Subject: New air-driven slide table, 20 mm stroke

We make handling units for small assembly machines and sell them through dealers. Their customers want a compact pneumatic slide table: an air cylinder with its own guided table, moving a gripper or fixture between two end positions. We plan 3,000 a year. Works cost should stay under 120 euros.

Stroke is 20 mm, +1/0. At 0.5 MPa we need at least 280 N out and 210 N back. It runs on 0.15 to 0.7 MPa and must pass 1.05 MPa proof. Payload goes up to 6 kg and speed up to 500 mm/s; tell us how far the two combine. The table takes a static moment of 19 N m. Customers place small parts, so it must have no free play. The machines stand in clean, dry rooms.

With the table in, keep it within 110 mm long, 55 mm from machine face to work face, and 115 mm wide with air fittings. It often rides on another axis, so 1.2 kg at most.

Dealers sell it into existing machines, which fixes these faces:
- Machine: two screws 45 mm apart on the centre line, M6 from the machine side or M5 from the table side; two 5 mm pins 35 mm apart, 29.2 mm off that line, the first level with the front screw.
- Work face: four M5 on 50 x 30 mm, two 5 mm pins 50 mm apart on the centre line.
- Front face: two M6, 56 mm apart, 25.5 mm from the work face.
- Air: Rc 1/8 ports, 6 mm tube. Position switches: 4 mm round.
- Our optional stroke adjuster and stop block: feet 13.5 and 24 mm wide, each on two M5, 14 mm apart.

We mill, turn, grind and assemble ourselves. Nearby firms offer die casting, forging, sheet metal, plastics and rubber moulding, extrusion, sintering, heat treatment and coating, and we buy standard parts from catalogues.

---

**Thrust inside 55 mm of height**

280 N at 0.5 MPa needs 560 mm² of piston. One bore would be 26.7 mm, and the next standard bore is 32 mm. The table and guide below it take 20.5 mm. Even with only 2.5 mm of wall above and below the bore, the unit would be 57.5 mm high. Two 16 mm bores fit but give only 201 N. Two 20 mm bores give 628 mm², which is 314 N, and the height comes to 50 mm.

The rods cost return force. With 10 mm rods 471 mm² is left, or 236 N. With 12 mm rods it would be 201 N, under the 210 N asked. An 8 mm rod would leave 1 mm of wall round an M6 thread before any spanner flats are cut. So the rods are 10 mm.

The guide can go behind the cylinders, beside them or under them. Behind, an 81.5 mm body and an 83 mm table add up to over 160 mm. Beside, 53 mm of rails next to a 70.5 mm body, plus 27 mm of air fitting, make over 150 mm. Of the three, only the place under the bores meets both limits. The table becomes a channel below the body, and an end plate in front ties it to the rods.

This has a price. The rods push 35.5 mm above the work face. If the table presses on something at the work face with 440 N, its thrust at 0.7 MPa, the guide feels 440 × 0.0355 = 15.6 N m. That is most of its 19.

**A table without play**

Guide rods in plain bushes would be cheapest, but they need clearance. A gap of 0.04 mm over a 17 mm bush lets a point 44 mm away swing by 0.1 mm. I want rolling contact with preload. The stroke is short, so the rollers need not recirculate: they travel half as far as the table, 10 mm. Crossed rollers carry load in every direction from a single groove each side, and this keeps the guide 12 mm high.

Each row has ten 4 mm rollers at 5.1 mm pitch, every one turned 90 degrees to the next, and the rows lie 24 mm apart. For 19 N m in pitch, the outermost roller takes 19,000 × 22.95 / (2 × 0.707 × 2,146) = 144 N, where 2,146 mm² is the sum of the squared distances from the row's middle. If preload is lost and only half the rollers work, it takes about 290 N. On 2.6 mm of contact that gives √(290 × 113,000 / (π × 2 × 2.6)) = 1,400 MPa. Aluminium can't bear that, so the centre guide and both rails are O1 tool steel, milled soft, hardened to 61 HRC and ground.

One rail lies against a shoulder in the channel. The other has 0.3 mm of room behind it, and three M4 set screws push it in at roller height until the play is gone. Ordinary M5 heads would sink the rail's counterbores to roller height, close behind the groove. Low heads, 3.5 mm high, stop 1.5 mm above it.

A moulded acetal chain spaces each row and holds the rollers during assembly. Stamped plates close the grooves. With the table in, the chain has 1.5 mm to creep at either end before it touches one.

The guide's nose stands 11 mm out of the body to support the front rollers when the table is out. A window in the end plate lets it through. A closed plate would have to stand about 11 mm further forward.

**Two rods that must not steer the table**

The bores and the guide can never be perfectly parallel. Rods bolted rigidly to the plate would fight the guide and wear their seals. Each rod therefore ends in a two-part bushing whose 11.2 mm neck lies in a 12.2 mm open slot, with 0.5 mm of radial room. The two halves leave the plate's 6.5 mm web 0.1 mm of room. The outer half screws into the rod at 4 N m, about 4 / (0.2 × 0.006) = 3.3 kN, against a spanner on the rod's flats.

Left alone, that 0.1 mm would be free play at the outer end. A 2 mm polyurethane ring in a cup in each outer half takes it out by pressing the plate against the inner half. It is squeezed by 0.3 mm. With a modulus of 27 MPa, low for 90 Shore A, that gives 0.15 × 27 = 4 MPa on the 38 mm² of web beside the slot, about 150 N. The two reach 300 N, and a hanging load pulls with 6.54 × 9.81 = 64 N, so half may be lost to creep. A steel wave washer could come to stand with a crest over the open slot. The return thrust, 330 N at 0.7 MPa, goes through the rings. To squeeze them 0.1 mm further takes 2 × 0.2 × 27 × 38 = 410 N. Above that, as in the jolt of the stops, the cup's rim meets the web and spares the ring.

**Body and air**

The cost aim settles the stock. Milling the table from solid would turn a 53 × 10.5 × 83 mm channel into chips, 38% of the block. Body and table are both sawn from 6063 extrusions, and the body's undercut switch grooves come with the section. The bores are machined, honed and hard anodised. The end plate has no constant section worth a die, so it is milled from 6061 bar.

Both ports are on the fixed body, so no tube moves. A 3.5 mm drilling through each port crosses the first bore and breaks into the second, and needs no plug. At 500 mm/s the air in it moves at 314,000 / 9.6 = 33 m/s, which is modest. The front drilling opens into a 21 mm chamber, so no piston seal crosses its edge on the way in.

Turned rod covers and moulded head caps sit on O-rings behind 22 mm circlips. At proof pressure a cap pushes with 1.05 × 380 = 399 N. The piston on the switch side carries a ring magnet, with 3.3 mm of metal between its bore and the switch grooves.

The M6 mounting holes are drilled 5.1 mm right through, so an M5 screw passes from the table side. With the table out, one screw goes through holes in table and guide, the other past the table's rear end.

**Stops and speed**

Air cushions would lengthen the body. I use polyurethane: a washer on each rod for the outer end and a stud in the end plate for the inner one. I rate them at 0.16 J, still to be tested. With 0.54 kg of moving parts, ½ × 6.54 × 0.22² = 0.158 J, so 6 kg may run at 220 mm/s. 2.4 kg may run at 330, and 0.7 kg at 500. The machine's throttles must keep to that.

**Assembly and service**

Caps go in from the rear; pistons, covers and bushings follow from the front. The guide is built on the bench: rails into the table, roller rows fed in from the front, play taken out, second rail tightened, stoppers and end plate fitted. The whole guide then rises under the body, the plate's slots passing over the bushing necks. Two M6 screws through the body's rib hold it. Until then the bushings' outer halves stay two turns loose, or their rings would bar the plate's way; now they are tightened from the front. The elbows go in last. To remove the guide, the unit must first come off the machine and the outer halves be loosened again.

**Against the brief**

- Stroke: 20.3 mm between stops. Squeezed bumpers may bring it to about 20.7 mm, close to the upper limit; to be tested.
- Force: 314 N out and 236 N back before friction. That leaves 34 and 26 N for the seals; to be tested, as is running at 0.15 MPa. There the return gives 71 N, and lifting the full load takes 64: 7 N will hardly move four seals. This stays open until the buyer says whether such a lift may have a higher least pressure.
- Payload and speed: not together, as listed above, and resting on the 0.16 J that is still to be tested. The stops also jolt the guide. If the washers give 0.23 mm, they pull with 2 × 0.16 / 0.00023 = 1.4 kN, 35.5 mm above the work face. That is about 50 N m, and more for a load hung further down; at 50 N m the rollers see about 2,300 MPa. ISO 76 allows 4,000 for a static load on hardened steel, but what repeated jolts do to the raceways must be worked out. The test needs such a load.
- Moment: met on paper. Rollers as above, 1,400 MPa against those 4,000; a moment about the slide's axis is the worst for the guide screws, and each sees 19,000 / (2 × 8.6) = 1.1 kN against about 5 kN of preload; each rail screw sees (19,000 / 24) × 14.1 / 5.6 / 3 = 0.7 kN, since the rollers pull well inside it, against about 4 kN of preload, half its proof load; between its holes the table's floor sees 19,000 × 6 / (62 × 9²) = 23 MPa, some 70 at a hole's edge, and 6063-T6 bears 160. A static test follows.
- Free play: across the stroke it is taken out by preload, along the stroke by the couplings' rings, on paper with 300 N against the 64 N of a hanging load. Both are to be tested, the rings also for what they lose with age.
- Proof pressure: to be tested. I will watch the 1.2 mm wall between the rear cross drilling and a mounting hole.
- Length 97 mm, or up to 108 mm with the rear elbow turned backwards, height 50 mm, width 101 mm with elbows, against 110, 55 and 115 mm: met. An elbow pointing at the machine stands 5 mm above the mounting face, so it must be turned away if the machine's plate reaches over it.
- Mass: met, about 1.0 kg of 1.2.
- Machine, tool, air, switch and accessory faces: met. Machine screws 45 mm apart, pins 35 mm apart and 29.2 mm off centre; work face M5 on 50 × 30 mm, pins 50 mm apart; front M6 56 mm apart, 25.5 mm up; ports Rc 1/8; switch grooves 4.3 mm; seats 13.5 and 24 mm wide, M5 14 mm apart.
- Cost: not costed, so the 120 euros are not shown; parts and work must be priced for 3,000 a year before release. The extrusions, mouldings, stampings and catalogue seals serve it.

Three weak spots remain. There is no brake, so a vertical load falls when the air is vented. Before release, a pilot-operated check valve must be found for the port whose air lifts the load, one that fits the 115 mm width, opens at 0.15 MPa and can be vented by hand. Since trapped air seeps away, the load must still be propped before anyone works beneath it. The model still lacks this valve. The plate closes on the body with full thrust, and the machine needs a guard there. The guide is open, which suits clean rooms only.

design.py (build123d, millimetres) builds the pieces and their assembly, and ends with product, the parts list, where each made piece names the folder of its shop programs. Its other words: bodies: what moves as one, the first standing still; joins: how the copies of a body hold; joints: a tree, each at 0 in the pose drawn; holds_by: the pair that keeps a setting, or hand, or load; flexible: thin and springy; stops: copies that meet at the end of a range; couples: gears, screws, belts and cables; order: each copy with the way it comes from, and how far; show: about six seconds of the product at work; stands: false if it is held, hung or bolted down; mounted: what a wall, door or bench holds; set: formed after fitting; carries: the load of its use; yearly: how many are made in a year; spec: the ratings, loads, sizes and flows of such a product; drives: what moves each axis; tools: tool points with their payload. Part 1 of 2:

FILE: design.py
"""Twin-bore pneumatic slide table: two 20 mm pistons, 20 mm stroke, crossed roller guide.

 x runs from the body's front face to its rear, y from the middle
of the rib (ports at -y), z from the table's work face to the mounting face."""
import math

from build123d import *


# ---- Ratings
STROKE = 20  # +1/0
OVERSTROKE = 0.3  # at the outer end, so that no unit falls short of the stroke at the lowest pressure
BORE = 20
ROD = 10
PRESSURE, TOP_PRESSURE, PROOF_PRESSURE = 0.5, 0.7, 1.05  # MPa
# Top speed and payload are separate limits. The bumpers take 0.16 J, the 0.54 kg of the table included:
# 500 mm/s with up to 0.7 kg, 330 with 2.4 kg, 220 with 6 kg. The machine's two meter-out throttles are set to that.
SPEED = 500  # mm/s
PAYLOAD, MOMENT = 6, 19  # kg; static, N m
HEIGHT = 50
SIDES = (-1, 1)

# ---- Threads and holes
PITCH = {3: 0.5, 4: 0.7, 5: 0.8, 6: 1}
CLEAR = {3: 3.4, 4: 4.5, 5: 5.5, 6: 6.6}
TAP_DRILL = {3: 2.5, 4: 3.3, 5: 4.2, 6: 5.1}
PAST_THREAD = 2  # pitches of drilled hole under a blind thread
POINT = 140  # drill point
LEAD_IN = 0.3
PIN_HOLE, PIN_H9, PIN_SLOT, PIN_LEAD = 5, 0.03, 6, 0.2  # a hole and a slot for the user's locating pins, 5 H9 when coated
PIN_DEPTH = 5

# ---- Body
BODY_L = 81.5
PORT_SIDE, SWITCH_SIDE = -37, 33.5
BODY_UNDER = 20.5
BORE_Y, BORE_Z = 15.5, 35.5
RIB_W, TROUGH_W, CROWN_R, TROUGH_R = 14, 18.2, 12.5, 1.5
SWITCH_D, SWITCH_MOUTH, SWITCH_Y, SWITCH_PITCH = 4.3, 3, 30.7, 6
MOUNT_X = (21.5, 66.5)
MOUNT_DEPTH = 12
BOLT_GRIP, BOLT_ROOM = 22, 9.5  # for M5 screws from the table side
PIN_X, PIN_Y = (21.5, 56.5), -29.2
GUIDE_SCREW_X = (7, 47)
GUIDE_SINK_D, GUIDE_SINK = 11, 7
GUIDE_SEAT_PLAY, GUIDE_DOWEL_X = 0.03, 35  # the seat aligns the guide and a dowel places it lengthwise
END_HOLES, END_THREAD = [(side * 28.5, 25.5) for side in SIDES], 8  # M5 in the rear face, for end mounting or the optional rear adjuster
SEAT_X, SEAT_W, SEAT_DEPTH = 9.3, 13.5, 1.2  # takes the optional stroke adjuster
SEAT_PITCH, SEAT_THREAD = 14, 7  # depth
PORT_X, PORT_Z = (27.5, 72), 35
PORT_D, PORT_PITCH, PORT_DRILL = 9.73, 0.907, 8.7
PORT_THREAD, PORT_DEPTH = 7.2, 8.7
CROSS_D, CROSS_END = 3.5, 7  # joins the two bores
CLOSURE_D = 22
COVER_SEAT, CAP_SEAT = 24, 7  # depths of the counterbores
CHAMBER_D, CHAMBER_END = 21, 30  # the front air passage opens here, clear of a piston seal on its way in
BORE_LEAD, LEAD_ANGLE = 0.4, 30  # guides piston seals and O-rings in
LEAD_SLOPE = math.tan(math.radians(LEAD_ANGLE))
CLIP_GROOVE, CLIP_SLOT = 23, 1.1  # DIN 472, 22 x 1
CLIP_FRONT, CLIP_REAR = 2.5, 1.5  # bore left outside the grooves, the rear one

# ---- Table and end plate
TABLE_L, TABLE_W, TABLE_H = 83, 73, 20
END_GAP = 2.5  # between plate and body when the table is in
TABLE_X = -END_GAP - STROKE
LAND_Y, LAND_STEP = 30, 0.8  # the walls step down towards the outside
GUTTER_Y, GUTTER = 33, 1.2  # a shallow gutter lies at the foot of that step
FLOOR, FLOOR_RELIEF, RELIEF_W = 9.5, 0.5, 20
ADJUST_GAP = 0.3  # beside the rail that is preloaded
WORK_X, WORK_Y = (18, 68), 15  # M5 threads of the work face, with a locating hole and slot between them
BLOCK_X, BLOCK_W, BLOCK_DEPTH = 53.5, 24, 0.5  # takes the optional stop block
BLOCK_PITCH, BLOCK_Z, BLOCK_THREAD = 14, 15, 6
PLATE_T, PLATE_UNDER, PLATE_TOP = 13, 0.5, 46.5
PLATE_STEP_Y, PLATE_STEP, PLATE_STEP_R = -31.3, 1, 3.3
WEB, NECK_SLOT, COLLAR_SLOT = 6.5, 12.2, 18.5
WINDOW_W, WINDOW_H, WINDOW_Z, WINDOW_R = 27, 13.5, 15.75, 2.5  # the guide's nose enters here
PLATE_SCREWS = [(side * y, z) for y, z in ((31.5, 14), (17, 5.3)) for side in SIDES]
PLATE_SINK_D, PLATE_SINK, PLATE_THREAD = 7.5, 6, 11  # depths
TOOL_HOLES = [(side * 28, 25.5) for side in SIDES]
DOWELS = [(side * 26, 5) for side in SIDES]
DOWEL_D, DOWEL_L, DOWEL_IN = 3, 10, 6
DOWEL_PRESS, DOWEL_SLIP, DOWEL_DRILL = 2.98, 3.1, 2.8
DOWEL_OUT = DOWEL_L - DOWEL_IN + 0.5
BUMPER_Z, BUMPER_SINK_D = 30, 9  # a worn bumper is pushed out from the front
BUMPER_D, BUMPER_HOLE, BUMPER_DEPTH = 10, 5, 7  # 0.16 J at 0.7 MPa squeezes it by a quarter
BUMPER_STEM, BARBS, BARB_L, BARB = 5.2, 3, 2, 0.2  # on its stem

# ---- Crossed roller guide
ROLLER_D, ROLLER_L, ROLLER_EDGE = 4, 3.8, 0.2
ROLLERS, ROLLER_PITCH, ROW_X = 10, 5.1, 21.5  # a row, and its middle
ROW_Y, RAIL_GAP = 12, 1
RAIL_L, RAIL_W, RAIL_H = 73, 14, 10
ROW_Z = FLOOR + RAIL_H / 2
RAIL_X = 20.5
RAIL_FACE = ROW_Y + RAIL_GAP / 2
CHANNEL_Y = RAIL_FACE + RAIL_W
RAIL_SCREW_X, RAIL_SCREW_Y = (-20, 0, 20), 8
RAIL_SINK_D, RAIL_SINK_R = 9.5, 0.4
RAIL_SINK, RAIL_SCREW_L = 3.5, 14  # for low heads: the counterbore ends above the raceway's root and the preload screws
VEE_DEPTH = ROLLER_D / math.sqrt(2) - RAIL_GAP / 2
VEE_LEAD, VEE_LEAD_L = 0.4, 2  # each end of a raceway opens out to let the rollers in
RELIEF_SLOT, RELIEF_DEPTH = 1, 2.3  # run-out for the grinding wheel
GUIDE_L, GUIDE_NOSE, GUIDE_UNDER, GUIDE_TOP = 70, 11, 10, 22
GUIDE_W = 2 * ROW_Y - RAIL_GAP
TONGUE_W, TONGUE_H = 18, 1.8  # locates the guide in a seat under the body
STEEL_EDGE = 0.4
STOPPER_T, STOPPER_H, STOPPER_R = 2.66, 9, 1.4
RAIL_STOPPER_W, GUIDE_STOPPER_Y = 11.5, 5.5
STOPPER_SINK, STOPPER_THREAD = 6.8, 6.5  # for ISO 10642 M3
SPACER_W, POCKET_D, STRAP_T, STRAP_W = 3.4, 4.2, 0.8, 9.2
POCKET_L, POCKET_MOUTH, POCKET_R = ROLLER_L + 0.2, 3.5, 0.2  # a roller snaps in past a lip of the strap at each end
CHAIN_L = (ROLLERS + 1) * ROLLER_PITCH - POCKET_D
ROLLER_AT = [(k - (ROLLERS - 1) / 2) * ROLLER_PITCH for k in range(ROLLERS)]

# ---- Cylinder parts
ROD_D = ROD - 0.04
COLLAR_D, COLLAR_T = 16, 3
AXIAL_FLOAT, RADIAL_FLOAT = 0.1, 0.5  # the plate's coat takes 0.025 of the first
NECK_D, NECK_L = NECK_SLOT - 2 * RADIAL_FLOAT, WEB + AXIAL_FLOAT
SPRING_D, SPRING_BORE, SPRING_T, SPRING_SQUEEZE = 15, 11.5, 2, 0.3  # the ring that presses the plate against the inner bushing
CUP_D, CUP_ROOM, CUP_L = 17.4, 15.6, COLLAR_T + SPRING_T - SPRING_SQUEEZE - AXIAL_FLOAT  # holds that ring; its rim takes the shocks
ROD_END = TABLE_X + COLLAR_T
HUB_D, HUB_L, HUB_FLATS, FLATS_L = 9.5, 6, 8, 5  # the rod's end: turned down to pass the seal's lip, with flats for an 8 mm spanner
STUD_ROOT, STUD_RELIEF = 4.6, 2  # relief of the M6 studs
ROD_THREAD, BUSHING_PILOT, BUSHING_STUD, COLLAR_BORE = 11.5, 2.5, 10, 6.1
RIVET_D, RIVET_SINK, RIVET_H = 8, 1, 0.4  # the rod's end, orbit-formed into the piston's countersink
SOCKET, SOCKET_DEPTH, SOCKET_PILOT, SOCKET_ROOM = 5, 4, 5.1, 5
COVER_D, CAP_D = CLOSURE_D - 0.1, CLOSURE_D - 0.2  # turned and moulded
CLIP_T, CLIP_LUG, CLIP_B, CLIP_HOLE, CLIP_GAP = 1, 4.2, 2.5, 2, 5.1
CLOSURE_PLAY = 0.2  # lets the circlips in; the air holds covers and caps against them
ORING_D, ORING_CORD, ORING_ROOT, ORING_SLOT = 19, 1.5, 19.6, 2
SUPPORT_X, SUPPORT_T, SUPPORT_BORE = CLIP_FRONT + CLIP_T, 1.5, 10.4
SUPPORT_SPIGOT = 3.5  # keeps the seal behind the rod's flats when the table strikes home
COVER_X = SUPPORT_X + SUPPORT_T
COVER_L, COVER_NOSE, COVER_NOSE_D, COVER_RING = COVER_SEAT - CLOSURE_PLAY - COVER_X, 5.2, 16, 14
GLAND_D, GLAND_L, ROD_SEAL_H = 14, SUPPORT_SPIGOT + 3.2, 2.8
SUPPORT_D, SPIGOT_D = CLOSURE_D - 0.15, GLAND_D - 0.1
LIP = 0.25  # a seal's lips stand this far into what they press on
CUSHION_X = COVER_X + COVER_L + COVER_NOSE + OVERSTROKE
CUSHION_D, CUSHION_BORE, CUSHION_T = 15.5, 9.5, 2
PISTON_X = CUSHION_X + CUSHION_T
PISTON_D, PISTON_L, PISTON_PILOT, PISTON_ROOT = BORE - 0.2, 14, 2, 14
PISTON_EDGE = 0.5
SEAL_AT, SEAL_SLOT, SEAL_W = 3, 2.65, 2.2
MAGNET_AT, MAGNET_SLOT, MAGNET_D, MAGNET_W, MAGNET_SLIT = 8, 4.15, 19.2, 3.8, 0.5
ROD_L = PISTON_X + PISTON_PILOT - ROD_END
REAR_STUD = PISTON_L - PISTON_PILOT - RIVET_SINK
CAP_PILOT = 0.7  # the cap's spigot enters the bore so far
CAP_X, CAP_SPIGOT = BODY_L - CAP_SEAT - CAP_PILOT, CAP_PILOT + ORING_SLOT
CAP_L, CAP_WALL, CAP_POCKET, CAP_DRAFT, CAP_ROOT_R = BODY_L - CLIP_REAR - CLIP_T - CAP_X, 2.2, 15, 3, 0.4

# ---- Push-in elbows, R 1/8 for 6 mm tube
ELBOW_TURN, STUD_TURN = (-23, 37), -15
TUBE, ORIFICE, TUBE_STOP = 6, 4, 4
STUD_IN, STUD_OUT, HEX, HEX_H, SWIVEL_D, SWIVEL_L = 5.5, 2.6, 12, 4.5, 8, 7
ELBOW_AXIS, SLEEVE_D, SLEEVE_END, KNEE_D = 20, 12.4, 16, 10.6
SOCKET_D, SOCKET_FROM, SOCKET_TO, RIB, RIB_T = 12.8, 5.6, 15.5, 1.7, 1.4
TAPER, TAPER_L = 0.4, 2.5  # at the socket's rim
RING_D, RING_H, RING_IN, RING_SEAT = 11.6, 1.6, 3.5, 10
STEM_D, COLLET_D, COLLET_L = 8, 9, 2
BUTTON_AT, BUTTON_T, BUTTON_LONG, BUTTON_WIDE = 18.6, 1.6, 14.4, 12

UP = (Align.CENTER, Align.CENTER, Align.MIN)
DOWN = (Align.CENTER, Align.CENTER, Align.MAX)


# ---- Features that several pieces share
def face_at(origin, outward):
    """The place of a feature on a face, its z pointing out of the metal."""
    return Plane(origin, z_dir=outward).location


def turned(*outline):
    """A solid of revolution about z, from its (radius, z) corners."""
    with BuildPart() as solid:
        with BuildSketch(Plane.XZ):
            Polygon(*outline, align=None)
        revolve(axis=Axis.Z)
    return solid.part


def hole(*steps, lead_in=LEAD_IN, pointed=False):
    """The room of a hole down from z = 0, in (diameter, depth) steps, with a chamfered mouth."""
    r = steps[0][0] / 2
    outline, top = [(0, 0)] + [(r + lead_in, 0)] * bool(lead_in), lead_in
    for d, depth in steps:
        outline += [(d / 2, -top), (d / 2, -depth)]
        top = depth
    tip = steps[-1][0] / 2 / math.tan(math.radians(POINT / 2))
    return turned(*outline, (0, -top - tip * pointed))


def drilled_depth(size, depth):
    return depth + PAST_THREAD * PITCH[size]


def blind_thread(size, depth):
    return hole((size, depth), (TAP_DRILL[size], drilled_depth(size, depth)), pointed=True)


def pin_hole():
    return hole((PIN_HOLE, PIN_DEPTH), lead_in=PIN_LEAD)


def pin_slot():
    """The room of a locating slot along x, down from z = 0, with a chamfered mouth."""
    with BuildPart() as slot:
        with BuildSketch():
            SlotOverall(PIN_SLOT, PIN_HOLE)
        extrude(amount=-PIN_DEPTH)
        with BuildSketch():
            SlotOverall(PIN_SLOT + 2 * PIN_LEAD, PIN_HOLE + 2 * PIN_LEAD)
        extrude(amount=-PIN_LEAD, taper=45)
    return slot.part


def dowel_seat():
    return hole((DOWEL_PRESS, DOWEL_IN), (DOWEL_DRILL, DOWEL_IN + 1), pointed=True)


def cut(room, places):
    with Locations(*places):
        add(room, mode=Mode.SUBTRACT)


# ---- Fixed side
def body_section(stock=0):
    """The extruded section without its bores; stock is left on the mounting face and in the guide's seat."""
    with BuildSketch() as trough:
        with Locations((RIB_W / 2, BORE_Z + CROWN_R / 2)):
            Rectangle(TROUGH_W, CROWN_R, align=Align.MIN)
        with Locations((BORE_Y, BORE_Z)):
            Circle(CROWN_R, mode=Mode.SUBTRACT)
        fillet(trough.vertices().filter_by(lambda v: v.Y < HEIGHT), TROUGH_R)
        mirror(about=Plane.YZ)
    with BuildSketch() as section:
        with Locations((PORT_SIDE, BODY_UNDER)):
            Rectangle(SWITCH_SIDE - PORT_SIDE, HEIGHT + stock - BODY_UNDER, align=Align.MIN)
        add(trough.sketch, mode=Mode.SUBTRACT)
        wall = (TONGUE_W + GUIDE_SEAT_PLAY) / 2 - stock
        seat = [(wall + LEAD_IN, BODY_UNDER), (wall, BODY_UNDER + LEAD_IN), (wall, GUIDE_TOP - stock)]
        Polygon(*seat, *[(-y, z) for y, z in seat[::-1]], align=None, mode=Mode.SUBTRACT)
        with Locations(*[(SWITCH_Y, BORE_Z + side * SWITCH_PITCH / 2) for side in SIDES]):
            Circle(SWITCH_D / 2, mode=Mode.SUBTRACT)
            Rectangle(SWITCH_D, SWITCH_MOUTH, align=(Align.MIN, Align.CENTER), mode=Mode.SUBTRACT)
    return section.sketch


def bore_room():
    """One cylinder bore along z, with the front air chamber and counterbores for rod cover and head cap, each with its circlip groove."""
    r, chamber, seat, groove = BORE / 2, CHAMBER_D / 2, CLOSURE_D / 2, CLIP_GROOVE / 2
    lead = BORE_LEAD / LEAD_SLOPE

    def mouth(clip, depth):
        return [(0, 0), (seat + BORE_LEAD, 0), (seat, lead), (seat, clip), (groove, clip), (groove, clip + CLIP_SLOT), (seat, clip + CLIP_SLOT), (seat, depth)]

    rear = [(radius, BODY_L - z) for radius, z in mouth(CLIP_REAR, CAP_SEAT) + [(r, CAP_SEAT)]]
    return turned(*mouth(CLIP_FRONT, COVER_SEAT), (chamber, COVER_SEAT), (chamber, CHAMBER_END), (r, CHAMBER_END + (chamber - r) / LEAD_SLOPE), *rear[::-1])


def make_body():
    top = lambda x, y=0: Location((x, y, HEIGHT))
    under = lambda x: face_at((x, 0, GUIDE_TOP), (0, 0, -1))
    side = lambda x, z, depth=0: face_at((x, PORT_SIDE + depth, z), (0, -1, 0))
    with BuildPart() as body:
        with BuildSketch(Plane.YZ):
            add(body_section())
        extrude(amount=BODY_L)
        cut(bore_room(), [face_at((0, s * BORE_Y, BORE_Z), (1, 0, 0)) for s in SIDES])
        # Mounting face
        cut(hole((6, MOUNT_DEPTH), (TAP_DRILL[6], HEIGHT)), map(top, MOUNT_X))
        cut(hole((GUIDE_SINK_D, GUIDE_SINK), (CLEAR[6], HEIGHT)), map(top, GUIDE_SCREW_X))
        cut(pin_hole(), [top(PIN_X[0], PIN_Y)])
        cut(pin_slot(), [top(PIN_X[1], PIN_Y)])
        # Seat of the guide
        cut(hole((BOLT_ROOM, HEIGHT - BOLT_GRIP - GUIDE_TOP)), map(under, MOUNT_X))
        cut(dowel_seat(), [under(GUIDE_DOWEL_X)])
        # Rear face
        cut(blind_thread(5, END_THREAD), [face_at((BODY_L, *at), (1, 0, 0)) for at in END_HOLES])
        # Port side
        with Locations(Location((SEAT_X, PORT_SIDE, BORE_Z))):
            Box(SEAT_W, 2 * SEAT_DEPTH, HEIGHT, mode=Mode.SUBTRACT)
        cut(blind_thread(5, SEAT_THREAD), [side(SEAT_X, BORE_Z + s * SEAT_PITCH / 2, SEAT_DEPTH) for s in SIDES])
        ports = [side(x, PORT_Z) for x in PORT_X]
        cut(hole((PORT_D, PORT_THREAD), (PORT_DRILL, PORT_DEPTH), pointed=True), ports)
        cut(hole((CROSS_D, CROSS_END - PORT_SIDE), lead_in=0), ports)
    return body.part


def vee_groove(face_y, inward):
    """The section of a 90 degree raceway about z = 0, with the relief at its root."""
    with BuildSketch() as vee:
        Polygon((face_y, -VEE_DEPTH), (face_y, VEE_DEPTH), (face_y + inward * VEE_DEPTH, 0), align=None)
        with Locations((face_y + inward * RELIEF_DEPTH / 2, 0)):
            Rectangle(RELIEF_DEPTH, RELIEF_SLOT)
    return vee.sketch


def vee_mouth(end, inner, face_y, inward):
    """The lead-in of a raceway, from its end at x = end to its true section at x = inner."""
    with BuildPart() as mouth:
        for x, depth in ((end, VEE_DEPTH + VEE_LEAD), (inner, VEE_DEPTH)):
            with BuildSketch(Plane.YZ.offset(x)):
                Polygon((face_y, -depth), (face_y, depth), (face_y + inward * depth, 0), align=None)
        loft(ruled=True)
    return mouth.part


def make_centre_guide():
    """Origin: its front end, at roller height."""
    top, under = GUIDE_TOP - ROW_Z, GUIDE_UNDER - ROW_Z
    with BuildPart() as guide:
        with BuildSketch(Plane.YZ) as section:
            with Locations((0, under)):
                Rectangle(GUIDE_W, top - TONGUE_H - under, align=(Align.CENTER, Align.MIN))
                Rectangle(TONGUE_W, top - under, align=(Align.CENTER, Align.MIN))
            levels = section.vertices().group_by(Axis.Y)
            chamfer(levels[0] + levels[-1], STEEL_EDGE)
            for side in SIDES:
                add(vee_groove(side * GUIDE_W / 2, -side), mode=Mode.SUBTRACT)
        extrude(amount=GUIDE_L)
        for side in SIDES:
            for end, inner in ((0, VEE_LEAD_L), (GUIDE_L, GUIDE_L - VEE_LEAD_L)):
                add(vee_mouth(end, inner, side * GUIDE_W / 2, -side), mode=Mode.SUBTRACT)
        cut(hole((DOWEL_SLIP, HEIGHT)), [Location((GUIDE_NOSE + GUIDE_DOWEL_X, 0, top))])
        cut(hole((6, HEIGHT)), [Location((GUIDE_NOSE + x, 0, top)) for x in GUIDE_SCREW_X])
        cut(hole((BOLT_ROOM, HEIGHT)), [Location((GUIDE_NOSE + MOUNT_X[0], 0, top))])  # way for the user's M5 screw
        cut(blind_thread(3, STOPPER_THREAD), [face_at((x, side * GUIDE_STOPPER_Y, 0), (out, 0, 0)) for x, out in ((0, -1), (GUIDE_L, 1)) for side in SIDES])
    return guide.part


def stopper(width, holes):
    with BuildPart() as plate:
        with BuildSketch():
            RectangleRounded(width, STOPPER_H, STOPPER_R)
        extrude(amount=STOPPER_T)
        with Locations(*[(x, 0, STOPPER_T) for x in holes]):
            CounterSinkHole(CLEAR[3] / 2, STOPPER_SINK / 2, counter_sink_angle=90)
    return plate.part


def make_guide_stopper():
    return stopper(GUIDE_W, [side * GUIDE_STOPPER_Y for side in SIDES])


def ring_groove(r, at):
    """The outline of an O-ring groove that starts at z = at, in a land of radius r."""
    return [(r, at), (ORING_ROOT / 2, at), (ORING_ROOT / 2, at + ORING_SLOT), (r, at + ORING_SLOT)]


def make_rod_cover():
    """Bears the rod and holds its seal; air reaches the piston round the nose."""
    r, nose, end, c = COVER_D / 2, COVER_NOSE_D / 2, COVER_L + COVER_NOSE, LEAD_IN
    with BuildPart() as cover:
        add(turned((0, 0), (r - c, 0), (r, c), *ring_groove(r, COVER_RING), (r, COVER_L - 0.2), (r - 0.2, COVER_L), (nose, COVER_L), (nose, end - c), (nose - c, end), (0, end)))
        cut(hole((GLAND_D, GLAND_L), (ROD, end)), [face_at((0, 0, 0), (0, 0, -1))])
        cut(hole((ROD, 1), lead_in=0.5), [Location((0, 0, end))])
    return cover.part


def make_seal_support():
    r, spigot, end, c = SUPPORT_D / 2, SPIGOT_D / 2, SUPPORT_T + SUPPORT_SPIGOT, LEAD_IN
    with BuildPart() as support:
        add(turned((0, 0), (r, 0), (r, SUPPORT_T - c), (r - c, SUPPORT_T), (spigot, SUPPORT_T), (spigot, end - c), (spigot - c, end), (0, end)))
        cut(hole((SUPPORT_BORE, end)), [Location((0, 0, end))])
    return support.part


def make_head_cap():
    """Origin: the face that the air presses on. Its O-ring lies on a plain spigot, between the flange and the body's shoulder. Cored out from the back."""
    r, spigot, c = CAP_D / 2, ORING_ROOT / 2, LEAD_IN
    with BuildPart() as cap:
        add(turned((0, 0), (spigot - c, 0), (spigot, c / LEAD_SLOPE), (spigot, CAP_SPIGOT), (r - 0.2, CAP_SPIGOT), (r, CAP_SPIGOT + 0.2), (r, CAP_L), (0, CAP_L)))
        fillet(cap.edges().filter_by(GeomType.CIRCLE).filter_by(lambda e: math.isclose(e.radius, spigot)).sort_by(Axis.Z)[-1], CAP_ROOT_R)
        with BuildSketch(Plane.XY.offset(CAP_L)):
            Circle(CAP_POCKET / 2)
        extrude(amount=CAP_WALL - CAP_L, taper=CAP_DRAFT, mode=Mode.SUBTRACT)
        fillet(cap.edges().filter_by(lambda e: abs(e.center().Z - CAP_WALL) < 0.01 and e.length < math.pi * CAP_POCKET), 1)
    return cap.part


# ---- Moving side
def table_section(stock=0):
    """The extruded channel; stock is left on the work face and on the rails' seats."""
    def half(side, wall):
        corners = [(TABLE_W / 2, -stock), (TABLE_W / 2, TABLE_H - LAND_STEP), (GUTTER_Y + GUTTER - LAND_STEP, TABLE_H - LAND_STEP),
                   (GUTTER_Y, TABLE_H - GUTTER), (LAND_Y + GUTTER, TABLE_H - GUTTER), (LAND_Y, TABLE_H),
                   (wall - stock + LEAD_IN, TABLE_H), (wall - stock, TABLE_H - LEAD_IN), (wall - stock, FLOOR + stock), (RELIEF_W / 2 + stock, FLOOR + stock), (RELIEF_W / 2 - FLOOR_RELIEF, FLOOR - FLOOR_RELIEF)]
        return [(side * y, z) for y, z in corners]

    with BuildSketch() as section:
        Polygon(*half(1, CHANNEL_Y + ADJUST_GAP), *half(-1, CHANNEL_Y)[::-1], align=None)
    return section.sketch


RAIL_SCREWS = [(RAIL_X - TABLE_X + x, side * (RAIL_FACE + RAIL_SCREW_Y)) for side in SIDES for x in RAIL_SCREW_X]
PRELOAD_X = [RAIL_X - TABLE_X + x for x in RAIL_SCREW_X]
WORK_HOLES = [(x, side * WORK_Y) for x in WORK_X for side in SIDES]
ACCESS_X = MOUNT_X[0] - TABLE_X


def make_table():
    """Origin: the middle of its front edge, on the work face."""
    under = lambda x, y=0: face_at((x, y, 0), (0, 0, -1))
    front = lambda y, z: face_at((0, y, z), (-1, 0, 0))
    with BuildPart() as table:
        with BuildSketch(Plane.YZ):
            add(table_section())
        extrude(amount=TABLE_L)
        # Work face
        cut(hole((5, FLOOR)), [under(*at) for at in WORK_HOLES])
        cut(hole((BOLT_ROOM, FLOOR)), [under(ACCESS_X)])  # way for the user's M5 screw
        cut(pin_hole(), [under(WORK_X[0])])
        cut(pin_slot(), [Location((WORK_X[1], 0, 0), (180, 0, 0))])
        # Rails
        cut(hole((5, FLOOR)), [Location((*at, FLOOR)) for at in RAIL_SCREWS])
        cut(hole((4, TABLE_W / 2 - CHANNEL_Y)), [face_at((x, TABLE_W / 2, ROW_Z), (0, 1, 0)) for x in PRELOAD_X])  # preload screws
        # End plate
        cut(blind_thread(4, PLATE_THREAD), [front(*at) for at in PLATE_SCREWS])
        cut(dowel_seat(), [front(*at) for at in DOWELS])
        # Seat of the stop block
        with Locations((BLOCK_X, -TABLE_W / 2, 0)):
            Box(BLOCK_W, 2 * BLOCK_DEPTH, 2 * HEIGHT, mode=Mode.SUBTRACT)
        cut(blind_thread(5, BLOCK_THREAD), [face_at((BLOCK_X + s * BLOCK_PITCH / 2, BLOCK_DEPTH - TABLE_W / 2, BLOCK_Z), (0, -1, 0)) for s in SIDES])
    return table.part


def plate_outline():
    half, low = TABLE_W / 2, PLATE_TOP - PLATE_STEP
    foot = (PLATE_STEP_Y - PLATE_STEP, low)
    with BuildSketch() as outline:
        Polygon((-half, PLATE_UNDER), (half, PLATE_UNDER), (half, PLATE_TOP), (PLATE_STEP_Y, PLATE_TOP), foot, (-half, low), align=None)
        fillet(outline.vertices().sort_by_distance(foot)[0], PLATE_STEP_R)
    return outline.sketch


def make_end_plate():
    """Origin: the face that lies on the table; the plate stands towards -x."""
    front = lambda y, z: face_at((-PLATE_T, y, z), (-1, 0, 0))
    with BuildPart() as plate:
        with BuildSketch(Plane.YZ):
            add(plate_outline())
            with Locations((0, WINDOW_Z)):
                RectangleRounded(WINDOW_W, WINDOW_H, WINDOW_R, mode=Mode.SUBTRACT)
        extrude(amount=-PLATE_T)
        # Open slots for the floating bushings
        for width, start in ((NECK_SLOT, 0), (COLLAR_SLOT, -WEB)):
            with BuildSketch(Plane.YZ.offset(start)):
                with Locations(*[(side * BORE_Y, PLATE_TOP) for side in SIDES]):
                    SlotCenterToCenter(2 * (PLATE_TOP - BORE_Z), width, rotation=90)
            extrude(amount=-PLATE_T, mode=Mode.SUBTRACT)
        cut(hole((PLATE_SINK_D, PLATE_SINK), (CLEAR[4], PLATE_T), lead_in=0), [front(*at) for at in PLATE_SCREWS])
        cut(hole((6, PLATE_T)), [front(*at) for at in TOOL_HOLES])
        cut(hole((BUMPER_SINK_D, PLATE_T - BUMPER_DEPTH), lead_in=0), [front(0, BUMPER_Z)])
        cut(hole((BUMPER_HOLE, PLATE_T)), [face_at((0, 0, BUMPER_Z), (1, 0, 0))])
        cut(hole((DOWEL_SLIP, DOWEL_OUT), pointed=True), [face_at((0, *at), (1, 0, 0)) for at in DOWELS])
    return plate.part


def make_rail():
    """Origin: the middle of its grooved face."""
    with BuildPart() as rail:
        with BuildSketch(Plane.YZ) as section:
            Rectangle(RAIL_W, RAIL_H, align=(Align.MIN, Align.CENTER))
            chamfer(section.vertices(), STEEL_EDGE)
            add(vee_groove(0, 1), mode=Mode.SUBTRACT)
        extrude(amount=RAIL_L / 2, both=True)
        for end in SIDES:
            add(vee_mouth(end * RAIL_L / 2, end * (RAIL_L / 2 - VEE_LEAD_L), 0, 1), mode=Mode.SUBTRACT)
        cut(hole((RAIL_SINK_D, RAIL_SINK), (CLEAR[5], RAIL_H)), [Location((x, RAIL_SCREW_Y, RAIL_H / 2)) for x in RAIL_SCREW_X])
        floors = rail.faces().filter_by(Plane.XY).filter_by(lambda f: math.isclose(f.center().Z, RAIL_H / 2 - RAIL_SINK))
        fillet([floor.outer_wire().edge() for floor in floors], RAIL_SINK_R)  # against cracks in the quench
        cut(blind_thread(3, STOPPER_THREAD), [face_at((end * RAIL_L / 2, RAIL_STOPPER_W / 2, 0), (end, 0, 0)) for end in SIDES])
    return rail.part


def make_rail_stopper():
    return stopper(RAIL_STOPPER_W, [0])


def roller_pockets(first, d, length):
    """A cylinder in every second pocket of a spacer chain: along x from the first, along y from the second."""
    with BuildPart() as pockets:
        with Locations(*[(0, 0, z) for z in ROLLER_AT[first::2]]):
            Cylinder(d / 2, length, rotation=(90, 0, 0) if first else (0, 90, 0))
        fillet(pockets.edges().filter_by(GeomType.CIRCLE), POCKET_R)
    return pockets.part


def make_spacer_chain():
    """A row's spacers along z, moulded on two straps that run in the gap between rail and guide and reach over the rollers' end faces."""
    with BuildPart() as chain:
        with BuildSketch():
            Rectangle(SPACER_W, SPACER_W)
            tip, side = STRAP_W / 2, STRAP_T / 2
            Polygon((tip, 0), (tip - side, side), (side - tip, side), (-tip, 0), (side - tip, -side), (tip - side, -side), align=None, rotation=45)
        extrude(amount=CHAIN_L / 2, both=True)
        for first in (0, 1):
            add(roller_pockets(first, POCKET_D, POCKET_L), mode=Mode.SUBTRACT)
            add(roller_pockets(first, POCKET_MOUTH, STRAP_W), mode=Mode.SUBTRACT)
    return chain.part


def stud(shoulder, length):
    """The outline of an M6 stud, from its relief at the shoulder to its tip."""
    root, tip = STUD_ROOT / 2, shoulder + length
    return [(root, shoulder), (root, shoulder + STUD_RELIEF), (3, shoulder + STUD_RELIEF), (3, tip - 3 + root), (root, tip)]


def rod_ending_in(*end):
    """The rod up to the end of its rear thread, and on through these corners. Origin: its front face."""
    r, hub, c = ROD_D / 2, HUB_D / 2, LEAD_IN
    with BuildPart() as rod:
        add(turned((0, 0), (hub - c, 0), (hub, c), (hub, HUB_L), (r, HUB_L + (r - hub) / LEAD_SLOPE), (r, ROD_L - c), (r - c, ROD_L),
                   *stud(ROD_L, REAR_STUD)[:3], (3, ROD_L + REAR_STUD), *end))
        cut(blind_thread(6, ROD_THREAD), [face_at((0, 0, 0), (0, 0, -1))])
        with Locations(*[(side * (HUB_FLATS + ROD) / 2, 0, 0) for side in SIDES]):
            Box(ROD, ROD, FLATS_L, align=UP, mode=Mode.SUBTRACT)
    return rod.part


def make_piston_rod():
    crown = ROD_L + REAR_STUD + RIVET_SINK
    return rod_ending_in((RIVET_D / 2, crown), (RIVET_D / 2, crown + RIVET_H), (0, crown + RIVET_H))


def make_piston():
    r, c = PISTON_D / 2, PISTON_EDGE
    with BuildPart() as piston:
        add(turned((0, 0), (r - c, 0), (r, c), (r, PISTON_L - c), (r - c, PISTON_L), (0, PISTON_L)))
        with BuildSketch(Plane.XZ):
            for at, width in ((SEAL_AT, SEAL_SLOT), (MAGNET_AT, MAGNET_SLOT)):
                with Locations((PISTON_ROOT / 2, at)):
                    Rectangle(r, width, align=Align.MIN)
        revolve(axis=Axis.Z, mode=Mode.SUBTRACT)
        cut(hole((ROD, PISTON_PILOT), (6, PISTON_L)), [face_at((0, 0, 0), (0, 0, -1))])
        cut(hole((6, 2 * RIVET_SINK), lead_in=RIVET_SINK), [Location((0, 0, PISTON_L))])
    return piston.part


def make_inner_bushing():
    """The collar that pushes the plate, clamped between the outer bushing's neck and the rod's end."""
    with BuildPart() as bushing:
        Cylinder(COLLAR_D / 2, COLLAR_T, align=UP)
        Hole(COLLAR_BORE / 2)
        chamfer(bushing.edges().filter_by(GeomType.CIRCLE), LEAD_IN)
    return bushing.part


def make_outer_bushing():
    """Screws into the rod through the inner bushing. A ring in its cup takes up the play of the plate's web, and the rod floats sideways. Origin: its front face."""
    r, room, neck, end, c = CUP_D / 2, CUP_ROOM / 2, NECK_D / 2, CUP_L + NECK_L, LEAD_IN
    pilot = end + BUSHING_PILOT
    with BuildPart() as bushing:
        add(turned((0, 0), (r - c, 0), (r, c), (r, CUP_L - c), (r - c, CUP_L), (room, CUP_L), (room, COLLAR_T), (neck, COLLAR_T), (neck, end - c), (neck - c, end),
                   (3, end), (3, pilot), *stud(pilot, BUSHING_STUD), (0, pilot + BUSHING_STUD)))
        cut(hole((SOCKET_PILOT, SOCKET_ROOM), lead_in=0), [face_at((0, 0, 0), (0, 0, -1))])
        with BuildSketch():
            RegularPolygon(SOCKET / 2, 6, major_radius=False)
        extrude(amount=SOCKET_DEPTH, mode=Mode.SUBTRACT)
    return bushing.part


# ---- Bought parts
def make_roller():
    with BuildPart() as roller:
        Cylinder(ROLLER_D / 2, ROLLER_L)
        chamfer(roller.edges().filter_by(GeomType.CIRCLE), ROLLER_EDGE)
    return roller.part


def make_piston_seal():
    """A waisted double-acting seal, as wide as it is before fitting."""
    inner, outer = PISTON_ROOT / 2 - LIP, BORE / 2 + LIP
    with BuildPart() as seal:
        with BuildSketch(Plane.XZ):
            with Locations(((inner + outer) / 2, 0)):
                SlotOverall(outer - inner, SEAL_W)
            with Locations(*[((inner + outer) / 2, side * SEAL_W * 0.7) for side in SIDES]):
                Circle(SEAL_W / 3, mode=Mode.SUBTRACT)
        revolve(axis=Axis.Z)
    return seal.part


def make_rod_seal():
    """A U-cup, its lips towards +z."""
    inner, outer, h = ROD_D / 2, GLAND_D / 2, ROD_SEAL_H
    middle = (inner + outer) / 2
    with BuildPart() as seal:
        add(turned((inner + 0.1, 0), (outer - 0.1, 0), (outer + LIP, h - 0.5), (outer - 0.1, h), (middle + 0.4, h), (middle, h / 2), (middle - 0.4, h), (inner + 0.1, h), (inner - LIP, h - 0.5)))
    return seal.part


def make_o_ring():
    with BuildPart() as o_ring:
        Torus((ORING_D + ORING_CORD) / 2, ORING_CORD / 2)
    return o_ring.part


def make_magnet():
    """Slit, so that it opens over the piston's land."""
    with BuildPart() as magnet:
        Cylinder(MAGNET_D / 2, MAGNET_W, align=UP)
        Hole(PISTON_ROOT / 2)
        Box(MAGNET_SLIT, MAGNET_D, MAGNET_W, align=(Align.CENTER, Align.MIN, Align.MIN), mode=Mode.SUBTRACT)
    return magnet.part


def make_rod_bumper():
    with BuildPart() as washer:
        Cylinder(CUSHION_D / 2, CUSHION_T, align=UP)
        Hole(CUSHION_BORE / 2)
    return washer.part


def make_coupling_ring():
    """As thick as it is when squeezed."""
    with BuildPart() as ring:
        Cylinder(SPRING_D / 2, SPRING_T - SPRING_SQUEEZE, align=UP)
        Hole(SPRING_BORE / 2)
    return ring.part


def make_end_bumper():
    r, length = BUMPER_STEM / 2, BARBS * BARB_L
    barbs = [corner for k in range(BARBS) for corner in ((r + BARB, (k + 0.3) * BARB_L - length), (r + BARB, (k + 0.5) * BARB_L - length), (r, (k + 0.5) * BARB_L - length), (r, (k + 1) * BARB_L - length))]
    with BuildPart() as bumper:
        add(turned((0, -length), (r - 2 * BARB, -length), *barbs, (BUMPER_D / 2, 0), (BUMPER_D / 2, END_GAP), (0, END_GAP)))
        fillet(bumper.faces().sort_by(Axis.Z)[-1].edges(), 0.6)
    return bumper.part


def make_circlip():
    outer = CLIP_GROOVE / 2
    reach, across = outer - CLIP_LUG + CLIP_HOLE, CLIP_GAP / 2 + CLIP_HOLE
    turn = math.asin(across / reach)
    with BuildPart() as clip:
        with BuildSketch() as flat:
            Circle(outer + CLIP_B)
            with Locations((0, -0.2 * CLIP_B)):
                Circle(outer - 0.8 * CLIP_B, mode=Mode.SUBTRACT)
            with Locations(Location((0, 0, 0), (0, 0, math.degrees(turn)))):
                with Locations((-CLIP_GAP / 4, -outer)):
                    Rectangle(2 * CLIP_HOLE + CLIP_GAP / 2, 2 * CLIP_LUG)
            mirror(about=Plane.YZ)
            Circle(outer, mode=Mode.INTERSECT)
            Rectangle(CLIP_GAP, 2 * outer, align=(Align.CENTER, Align.MAX), mode=Mode.SUBTRACT)
            fillet(flat.vertices(), 0.2 * CLIP_B)
            with Locations(*[(side * across, -reach * math.cos(turn)) for side in SIDES]):
                Circle(CLIP_HOLE / 2, mode=Mode.SUBTRACT)
        extrude(amount=CLIP_T)
    return clip.part


def key_socket(z, key, depth):
    with BuildPart() as socket:
        with BuildSketch(Plane.XY.offset(z)):
            RegularPolygon(key / 2, 6, major_radius=False)
        extrude(amount=-depth)
    return socket.part


def shank(size, length):
    tip = 0.6 * PITCH[size]
    return [(0, -length), (size / 2 - tip, -length), (size / 2, tip - length)]


def make_cap_screw(size, length, height=None):
    """ISO 4762, or DIN 6912 with a head of that height."""
    (head, key), height = {4: (7, 3), 5: (8.5, 4), 6: (10, 5)}[size], height or size
    with BuildPart() as screw:
        add(turned(*shank(size, length), (size / 2, 0), (head / 2, 0), (head / 2, height - 0.1 * size), (head / 2 - 0.1 * size, height), (0, height)))
        add(key_socket(height, key, 0.55 * size), mode=Mode.SUBTRACT)
    return screw.part


def make_stopper_screw():
    """ISO 10642 M3 x 8."""
    with BuildPart() as screw:
        add(turned(*shank(3, 8), (1.5, -1.86), (3.36, 0), (0, 0)))
        add(key_socket(0, 2, 1.3), mode=Mode.SUBTRACT)
    return screw.part


def make_preload_screw():
    """ISO 4026 M4 x 8."""
    with BuildPart() as screw:
        add(turned(*shank(4, 8), (2, 0), (0, 0)))
        add(key_socket(0, 2, 3.1), mode=Mode.SUBTRACT)
    return screw.part


def make_dowel():
    with BuildPart() as dowel:
        Cylinder(DOWEL_D / 2, DOWEL_L, align=UP)
        chamfer(dowel.edges().filter_by(GeomType.CIRCLE), LEAD_IN)
    return dowel.part


def make_elbow_stud():
    """Origin of the elbow's parts: the mouth of the port; the tube goes in from +x."""
    top, corner = STUD_OUT + HEX_H, HEX / math.sqrt(3)
    with BuildPart() as nipple:
        with BuildSketch(Plane.XY.offset(STUD_OUT)):
            RegularPolygon(HEX / 2, 6, major_radius=False)
        extrude(amount=HEX_H)
        add(turned((0, STUD_OUT), (HEX / 2 - 0.2, STUD_OUT), (corner, STUD_OUT + 0.7), (corner, top - 0.7), (HEX / 2 - 0.2, top), (0, top)), mode=Mode.INTERSECT)
        add(turned((0, -STUD_IN), (PORT_D / 2 - 0.55, -STUD_IN), (PORT_D / 2, 0.55 - STUD_IN), (PORT_D / 2, top), (SWIVEL_D / 2, top), (SWIVEL_D / 2, top + SWIVEL_L), (0, top + SWIVEL_L)))
        Hole(ORIFICE / 2)
    return nipple.part


def along_tube(x):
    return Locations(Location((x, 0, ELBOW_AXIS), (0, 90, 0)))


def make_elbow_body():
    start = STUD_OUT + HEX_H
    with BuildPart() as elbow:
        with Locations((0, 0, ELBOW_AXIS)):
            Sphere(KNEE_D / 2)
            Cylinder(KNEE_D / 2, ELBOW_AXIS - start, align=DOWN)
        with along_tube(0):
            Cylinder(KNEE_D / 2, SOCKET_TO, align=UP)
        with Locations((0, 0, start)):
            Cylinder(SLEEVE_D / 2, SLEEVE_END - start, align=UP)
        with along_tube(SOCKET_FROM):
            Cylinder(SOCKET_D / 2, SOCKET_TO - TAPER_L - SOCKET_FROM, align=UP)
        with along_tube(SOCKET_TO):
            Cone(SOCKET_D / 2, SOCKET_D / 2 - TAPER, TAPER_L, align=DOWN)
        with BuildSketch(Plane.XZ):  # a rib in the knee's corner
            x, z = SLEEVE_D / 2 - 0.2, ELBOW_AXIS - SOCKET_D / 2 + 0.2
            Polygon((0, z - RIB), (x, z - RIB), (x + RIB, z), (x + RIB, ELBOW_AXIS), (0, ELBOW_AXIS), align=None)
        extrude(amount=RIB_T / 2, both=True)
        with Locations((0, 0, start)):
            Cylinder(SWIVEL_D / 2, SWIVEL_L, align=UP, mode=Mode.SUBTRACT)
            Cylinder(ORIFICE / 2 + 0.2, ELBOW_AXIS - start + ORIFICE / 2 + 0.5, align=UP, mode=Mode.SUBTRACT)
        for d, x in ((ORIFICE, 0), (TUBE + 0.2, TUBE_STOP), (RING_SEAT, SOCKET_TO - RING_IN)):
            with along_tube(x):
                Cylinder(d / 2, SOCKET_TO, align=UP, mode=Mode.SUBTRACT)
    return elbow.part


def make_elbow_ring():
    with BuildPart() as guide:
        with along_tube(SOCKET_TO):
            Cylinder(RING_D / 2, RING_H, align=UP)
            Cylinder(RING_SEAT / 2, RING_IN, align=DOWN)
            Cylinder(STEM_D / 2, 2 * RING_IN, mode=Mode.SUBTRACT)
            Cylinder(COLLET_D / 2, RING_IN, align=DOWN, mode=Mode.SUBTRACT)
    return guide.part


def make_elbow_button():
    with BuildPart() as button:
        with BuildSketch(Plane.YZ.offset(BUTTON_AT)):
            with Locations((0, ELBOW_AXIS)):
                Ellipse(BUTTON_WIDE / 2, BUTTON_LONG / 2)
        extrude(amount=BUTTON_T)
        fillet(button.faces().sort_by(Axis.X)[-1].edges(), 0.6)
        with along_tube(BUTTON_AT):
            Cylinder(STEM_D / 2, BUTTON_AT - SOCKET_TO, align=DOWN)
        with along_tube(SOCKET_TO):
            Cylinder(COLLET_D / 2, COLLET_L, align=DOWN)  # the collet catches behind the ring
            Cylinder(TUBE / 2 + 0.1, BUTTON_AT, mode=Mode.SUBTRACT)
    return button.part


# ---- Places
def along_x(x, y, z, spin=0, way=1):
    """A piece's z along the rods and its x across them, then spun about its z."""
    return Plane((x, y, z), x_dir=(0, 1, 0), z_dir=(way, 0, 0)).location * Rot(0, 0, spin)


def in_bores(x, spin=0):
    return [along_x(x, side * BORE_Y, BORE_Z, spin) for side in SIDES]


def at_port(x, turn):
    return Plane((x, PORT_SIDE, PORT_Z), x_dir=(math.sin(math.radians(turn)), 0, math.cos(math.radians(turn))), z_dir=(0, -1, 0)).location

ROWS = {"port row": -1, "switch row": 1}
ROLLER_PLACES = [Location((ROW_X + x, side * ROW_Y, ROW_Z), (45 * (1 if k % 2 else -1), 0, 0)) for side in SIDES for k, x in enumerate(ROLLER_AT)]
GUIDE_ENDS = ((-GUIDE_NOSE, -1), (GUIDE_L - GUIDE_NOSE, 1))
RAIL_ENDS = [(RAIL_X + way * RAIL_L / 2, side * (RAIL_FACE + RAIL_STOPPER_W / 2), way) for way in SIDES for side in SIDES]
SCREW_SUNK = (STOPPER_SINK - 6.72) / 2
ELBOWS = [at_port(x, turn) for x, turn in zip(PORT_X, ELBOW_TURN)]

if __name__ == "__main__":
    rail, circlip, o_ring = make_rail(), make_circlip(), make_o_ring()
    guide_stopper, rail_stopper, stopper_screw = make_guide_stopper(), make_rail_stopper(), make_stopper_screw()
    guide_screw, rail_screw, plate_screw = make_cap_screw(6, 30), make_cap_screw(5, RAIL_SCREW_L, RAIL_SINK), make_cap_screw(4, 16)
    copies = lambda piece, places: [place * piece for place in places]
    assembly = Compound(children=[
        Location() * make_body(),  # Body-1
        Location((-GUIDE_NOSE, 0, ROW_Z)) * make_centre_guide(),  # Centre guide-1
        *[Location((x, 0, HEIGHT - GUIDE_SINK)) * guide_screw for x in GUIDE_SCREW_X],  # Guide screw
        *[along_x(x, 0, ROW_Z, way=way) * guide_stopper for x, way in GUIDE_ENDS],  # Guide stopper
        *[along_x(x + way * (STOPPER_T - SCREW_SUNK), side * GUIDE_STOPPER_Y, ROW_Z, way=way) * stopper_screw for x, way in GUIDE_ENDS for side in SIDES],  # Stopper screw
        *copies(make_rod_cover(), in_bores(COVER_X)),  # Rod cover
        *copies(make_seal_support(), in_bores(SUPPORT_X)),  # Seal support
        *copies(make_rod_seal(), in_bores(COVER_X + SUPPORT_SPIGOT)),  # Rod seal
        *copies(make_head_cap(), in_bores(CAP_X)),  # Head cap
        *copies(o_ring, in_bores(COVER_X + COVER_RING + ORING_SLOT / 2) + in_bores(CAP_X + CAP_SPIGOT - ORING_SLOT / 2)),  # O-ring
        *copies(circlip, in_bores(CLIP_FRONT, 180) + in_bores(CAP_X + CAP_L, 180)),  # Circlip
        *copies(make_elbow_stud(), [at_port(x, STUD_TURN) for x in PORT_X]),  # Elbow stud
        *copies(make_elbow_body(), ELBOWS),  # Elbow body
        *copies(make_elbow_ring(), ELBOWS),  # Elbow ring
        *copies(make_elbow_button(), ELBOWS),  # Elbow button
        Location((TABLE_X, 0, 0)) * make_table(),  # Table-1
        Location((TABLE_X, 0, 0)) * make_end_plate(),  # End plate-1
        *[along_x(TABLE_X - PLATE_T + PLATE_SINK, y, z, way=-1) * plate_screw for y, z in PLATE_SCREWS],  # Plate screw
        *copies(make_dowel(), [along_x(TABLE_X + DOWEL_IN - DOWEL_L, y, z) for y, z in DOWELS] + [Location((GUIDE_DOWEL_X, 0, GUIDE_TOP + DOWEL_IN - DOWEL_L))]),  # Dowel
        along_x(TABLE_X, 0, BUMPER_Z) * make_end_bumper(),  # End bumper-1
        *[Location((RAIL_X, side * RAIL_FACE, ROW_Z), (0, 0, 90 - 90 * side)) * rail for side in SIDES],  # Rail
        *[Location((TABLE_X + x, y, FLOOR + RAIL_H - RAIL_SINK)) * rail_screw for x, y in RAIL_SCREWS],  # Rail screw
        *copies(make_preload_screw(), [face_at((TABLE_X + x, CHANNEL_Y + 8, ROW_Z), (0, 1, 0)) for x in PRELOAD_X]),  # Preload screw
        *[along_x(x, y, ROW_Z, way=way) * rail_stopper for x, y, way in RAIL_ENDS],  # Rail stopper
        *[along_x(x + way * (STOPPER_T - SCREW_SUNK), y, ROW_Z, way=way) * stopper_screw for x, y, way in RAIL_ENDS],  # Stopper screw
        *copies(make_piston_rod(), in_bores(ROD_END, -15)),  # Piston rod
        *copies(make_piston(), in_bores(PISTON_X)),  # Piston
        *copies(make_piston_seal(), in_bores(PISTON_X + SEAL_AT + SEAL_SLOT / 2)),  # Piston seal
        in_bores(PISTON_X + MAGNET_AT + (MAGNET_SLOT - MAGNET_W) / 2)[1] * make_magnet(),  # Magnet-1
        *copies(make_rod_bumper(), in_bores(CUSHION_X)),  # Rod bumper
        *copies(make_inner_bushing(), in_bores(ROD_END - COLLAR_T)),  # Inner bushing
        *copies(make_outer_bushing(), in_bores(ROD_END - COLLAR_T - NECK_L - CUP_L)),  # Outer bushing
        *copies(make_coupling_ring(), in_bores(TABLE_X - WEB - SPRING_T + SPRING_SQUEEZE)),  # Coupling ring
        *copies(make_spacer_chain(), [along_x(ROW_X, side * ROW_Y, ROW_Z, 45) for side in SIDES]),  # Spacer chain
        *copies(make_roller(), ROLLER_PLACES),  # Roller
    ])


def named(piece, *numbers):
    return [f"{piece}-{n}" for n in numbers]


def both(*pieces):
    return [name for piece in pieces for name in named(piece, 1, 2)]


def thread(male, size, start, end, pitch=None):
    return {"male": male, "d": size, "pitch": pitch or PITCH[size], "from": [0, 0, start], "to": [0, 0, end]}


def put(names, way, travel):
    return {"put": names, "from": way, "travel": travel}


FRONT, REAR, ABOVE, BELOW = [-1, 0, 0], [1, 0, 0], [0, 0, 1], [0, 0, -1]
ELBOW = "push-in elbow R1/8, 6 mm tube, swivelling, 10 bar"
SATIN = "satin anodised aluminium"
PISTON_AREA, ROD_SIDE_AREA = (2 * math.pi * (BORE ** 2 - rod ** 2) / 4 for rod in (0, ROD))
CHAMBERS = [[PORT_X[0], BORE_Y - (BORE + COVER_NOSE_D) / 4, PORT_Z], [PORT_X[1], BORE_Y, PORT_Z]]  # of the bore away from the ports


def cylinder_steps(n):
    """Head cap, piston and rod cover of one bore, each built aside and pushed in; last the bushing, left two turns loose until the plate is in place."""
    return [
        {"group": f"cap {n}", "steps": [{"put": [f"Head cap-{n}"]}, put([f"O-ring-{n + 2}"], FRONT, 10)]},
        put([f"@cap {n}"], REAR, 15),
        put([f"Circlip-{n + 2}"], REAR, 10),
        {"group": f"piston {n}", "steps": [{"put": [f"Piston-{n}"]}, put([f"Piston rod-{n}"], FRONT, 20), put([f"Piston seal-{n}"], FRONT, 80),
                                           *[put(["Magnet-1"], REAR, 15)] * (n == 2), put([f"Rod bumper-{n}"], FRONT, 70)]},
        put([f"@piston {n}"], FRONT, 55),
        {"group": f"cover {n}", "steps": [{"put": [f"Rod cover-{n}"]}, put([f"O-ring-{n}"], REAR, 15), put([f"Rod seal-{n}"], FRONT, 10)]},
        put([f"@cover {n}"], FRONT, 70),
        put([f"Seal support-{n}"], FRONT, 40),
        put([f"Circlip-{n}"], FRONT, 40),
        {"group": f"bushing {n}", "steps": [{"put": [f"Outer bushing-{n}"]}, put([f"Coupling ring-{n}"], REAR, 25), put([f"Inner bushing-{n}"], REAR, 15)]},
        put([f"@bushing {n}"], FRONT, 15),
    ]


def roller_axis(n):
    return list(Plane(ROLLER_PLACES[n - 1]).z_dir)


def row_steps(n):
    """The rollers are snapped into their pockets, and the greased row is fed in from the front, between rail and guide."""
    first = (n - 1) * ROLLERS + 1
    fill = [put(named("Roller", *range(k, first + ROLLERS, 2)), roller_axis(k), 8) for k in (first, first + 1)]
    return [{"group": f"row {n}", "steps": [{"put": [f"Spacer chain-{n}"]}, *fill]}, put([f"@row {n}"], FRONT, 75)]


def rolling(n, row, side):
    """Each roller of a row rolls on its rail and on the guide, so the row goes half as far as the table."""
    numbers, turn = range((n - 1) * ROLLERS + 1, n * ROLLERS + 1), -side * math.degrees(1 / ROLLER_D)
    joints = [{"name": row, "type": "slide", "on": "body", "moves": row, "at": [ROW_X, side * ROW_Y, ROW_Z], "axis": REAR, "range": [-OVERSTROKE / 2, STROKE / 2]}]
    joints += [{"name": f"roller {k}", "type": "hinge", "on": row, "moves": f"roller {k}", "at": list(ROLLER_PLACES[k - 1].position), "axis": roller_axis(k)} for k in numbers]
    contact = {"friction": True, "planet": True}
    couples = [{"follows": f"roller {k}", "drive": "slide", "ratio": turn, "between": [f"Roller-{k}", f"Rail-{n}"], **contact} for k in numbers]
    couples += [{"follows": row, "drive": f"roller {numbers[0]}", "ratio": 0.5 / turn, "between": ["Centre guide-1", f"Roller-{numbers[0]}"], **contact}]
    return joints, couples


ROLLING = [rolling(n, row, side) for n, (row, side) in enumerate(ROWS.items(), 1)]

product = {
    "name": "Twin-bore pneumatic slide table, 20 mm bores, 20 mm stroke",
    "yearly": 3000,
    "pieces": {
        "Body": {"folder": "body", "material": "aluminium 6063-T6", "finish": SATIN},
        "Table": {"folder": "table", "material": "aluminium 6063-T6", "finish": SATIN},
        "End plate": {"folder": "end_plate", "material": "aluminium 6061-T6", "finish": SATIN},
        "Centre guide": {"folder": "centre_guide", "material": "tool steel O1", "finish": "ground steel"},
        "Rail": {"folder": "rail", "material": "tool steel O1", "finish": "ground steel"},
        "Guide stopper": {"folder": "guide_stopper", "material": "stainless steel 304", "finish": "stainless steel"},
        "Rail stopper": {"folder": "rail_stopper", "material": "stainless steel 304", "finish": "stainless steel"},
        "Spacer chain": {"folder": "spacer_chain", "material": "acetal (POM)", "finish": "white plastic", "flexible": True},
        "Piston rod": {"folder": "piston_rod", "material": "stainless steel 304", "finish": "polished stainless steel", "set": True,
                       "threads": [thread(False, 6, 0, ROD_THREAD), thread(True, 6, ROD_L + STUD_RELIEF, ROD_L + REAR_STUD)]},
        "Piston": {"folder": "piston", "material": "aluminium 6061-T6", "finish": "aluminium", "threads": [thread(False, 6, PISTON_PILOT, PISTON_L - RIVET_SINK)]},
        "Inner bushing": {"folder": "inner_bushing", "material": "stainless steel 303", "finish": "stainless steel"},
        "Outer bushing": {"folder": "outer_bushing", "material": "stainless steel 303", "finish": "stainless steel",
                          "threads": [thread(True, 6, *(CUP_L + NECK_L + BUSHING_PILOT + z for z in (STUD_RELIEF, BUSHING_STUD)))]},
        "Rod cover": {"folder": "rod_cover", "material": "aluminium 6061-T6", "finish": SATIN},
        "Seal support": {"folder": "seal_support", "material": "brass C360", "finish": "nickel"},
        "Head cap": {"folder": "head_cap", "material": "PBT-GF30", "finish": "black plastic"},
        "Roller": {"bought": "cylindrical bearing roller 4 x 3.8, 100Cr6, 62 HRC, one grade", "material": "bearing steel 100Cr6", "finish": "polished steel", "grams": 0.37},
        "Piston seal": {"bought": "pneumatic piston seal 20 x 14 x 2.2, NBR 70, double acting, 10 bar", "material": "rubber NBR", "finish": "black rubber", "grams": 0.4},
        "Rod seal": {"bought": "pneumatic rod seal 10 x 14 x 2.8, NBR 70 u-cup, 10 bar", "material": "rubber NBR", "finish": "black rubber", "grams": 0.25},
        "O-ring": {"bought": "ORING 19x1.5", "material": "rubber NBR"},
        "Magnet": {"bought": "slit piston magnet ring 19.2 x 14 x 3.8, rubber-bonded ferrite", "material": "rubber NBR", "finish": "dark brown rubber", "grams": 1.8},  # ferrite-filled
        "Rod bumper": {"bought": "polyurethane bumper washer 15.5 x 9.5 x 2, 90 Shore A", "material": "TPU", "finish": "#c8741e plastic", "grams": 0.27},
        "End bumper": {"bought": "polyurethane bumper 10 x 2.5, barbed stem for a 5 mm hole, 90 Shore A", "material": "TPU", "finish": "#c8741e plastic", "grams": 0.3},
        "Coupling ring": {"bought": "polyurethane ring 15 x 11.5 x 2, 90 Shore A", "material": "TPU", "finish": "#c8741e plastic", "grams": 0.17},
        "Circlip": {"bought": "bore circlip DIN 472 22 x 1, groove 23 x 1.1", "material": "spring steel", "finish": "blackened spring steel", "grams": 1.012, "flexible": True},
        "Guide screw": {"bought": "ISO4762 M6x30", "finish": "nickel"},
        "Rail screw": {"bought": "low-head socket cap screw DIN 6912 M5 x 14, steel 8.8", "material": "steel", "finish": "nickel", "grams": 3.1, "threads": [thread(True, 5, 0, -RAIL_SCREW_L)]},
        "Plate screw": {"bought": "ISO4762 M4x16", "finish": "nickel"},
        "Stopper screw": {"bought": "ISO10642 M3x8", "finish": "nickel"},
        "Preload screw": {"bought": "ISO4026 M4x8"},
        "Dowel": {"bought": "hardened dowel pin 3 m6 x 10, steel, ISO 8734", "material": "steel", "finish": "ground steel", "grams": 0.55},
        "Elbow stud": {"bought": ELBOW, "material": "brass", "finish": "nickel", "grams": 9, "threads": [thread(True, PORT_D, STUD_OUT, -STUD_IN, PORT_PITCH)]},
        "Elbow body": {"bought": ELBOW, "material": "pbt", "finish": "black plastic", "grams": 3},
        "Elbow ring": {"bought": ELBOW, "material": "brass", "finish": "nickel", "grams": 1},
        "Elbow button": {"bought": ELBOW, "material": "pom", "finish": "#3f78e6 plastic", "grams": 0.4},
    },
    "bodies": {
        "body": ["Body-1"],
        "table": ["Table-1", "End plate-1", "End bumper-1", "Magnet-1", *named("Plate screw", 1, 2, 3, 4), *named("Rail screw", *range(1, 7)), *named("Preload screw", 1, 2, 3),
                  *named("Rail stopper", 1, 2, 3, 4), *named("Stopper screw", 5, 6, 7, 8),
                  *both("Rail", "Dowel", "Piston rod", "Piston", "Piston seal", "Rod bumper", "Inner bushing", "Outer bushing", "Coupling ring")],
        **{row: [f"Spacer chain-{n}"] for n, row in enumerate(ROWS, 1)},
        **{f"roller {k}": [f"Roller-{k}"] for k in range(1, 2 * ROLLERS + 1)},
        "front elbow": ["Elbow body-1", "Elbow ring-1", "Elbow button-1"],
        "rear elbow": ["Elbow body-2", "Elbow ring-2", "Elbow button-2"],
    },
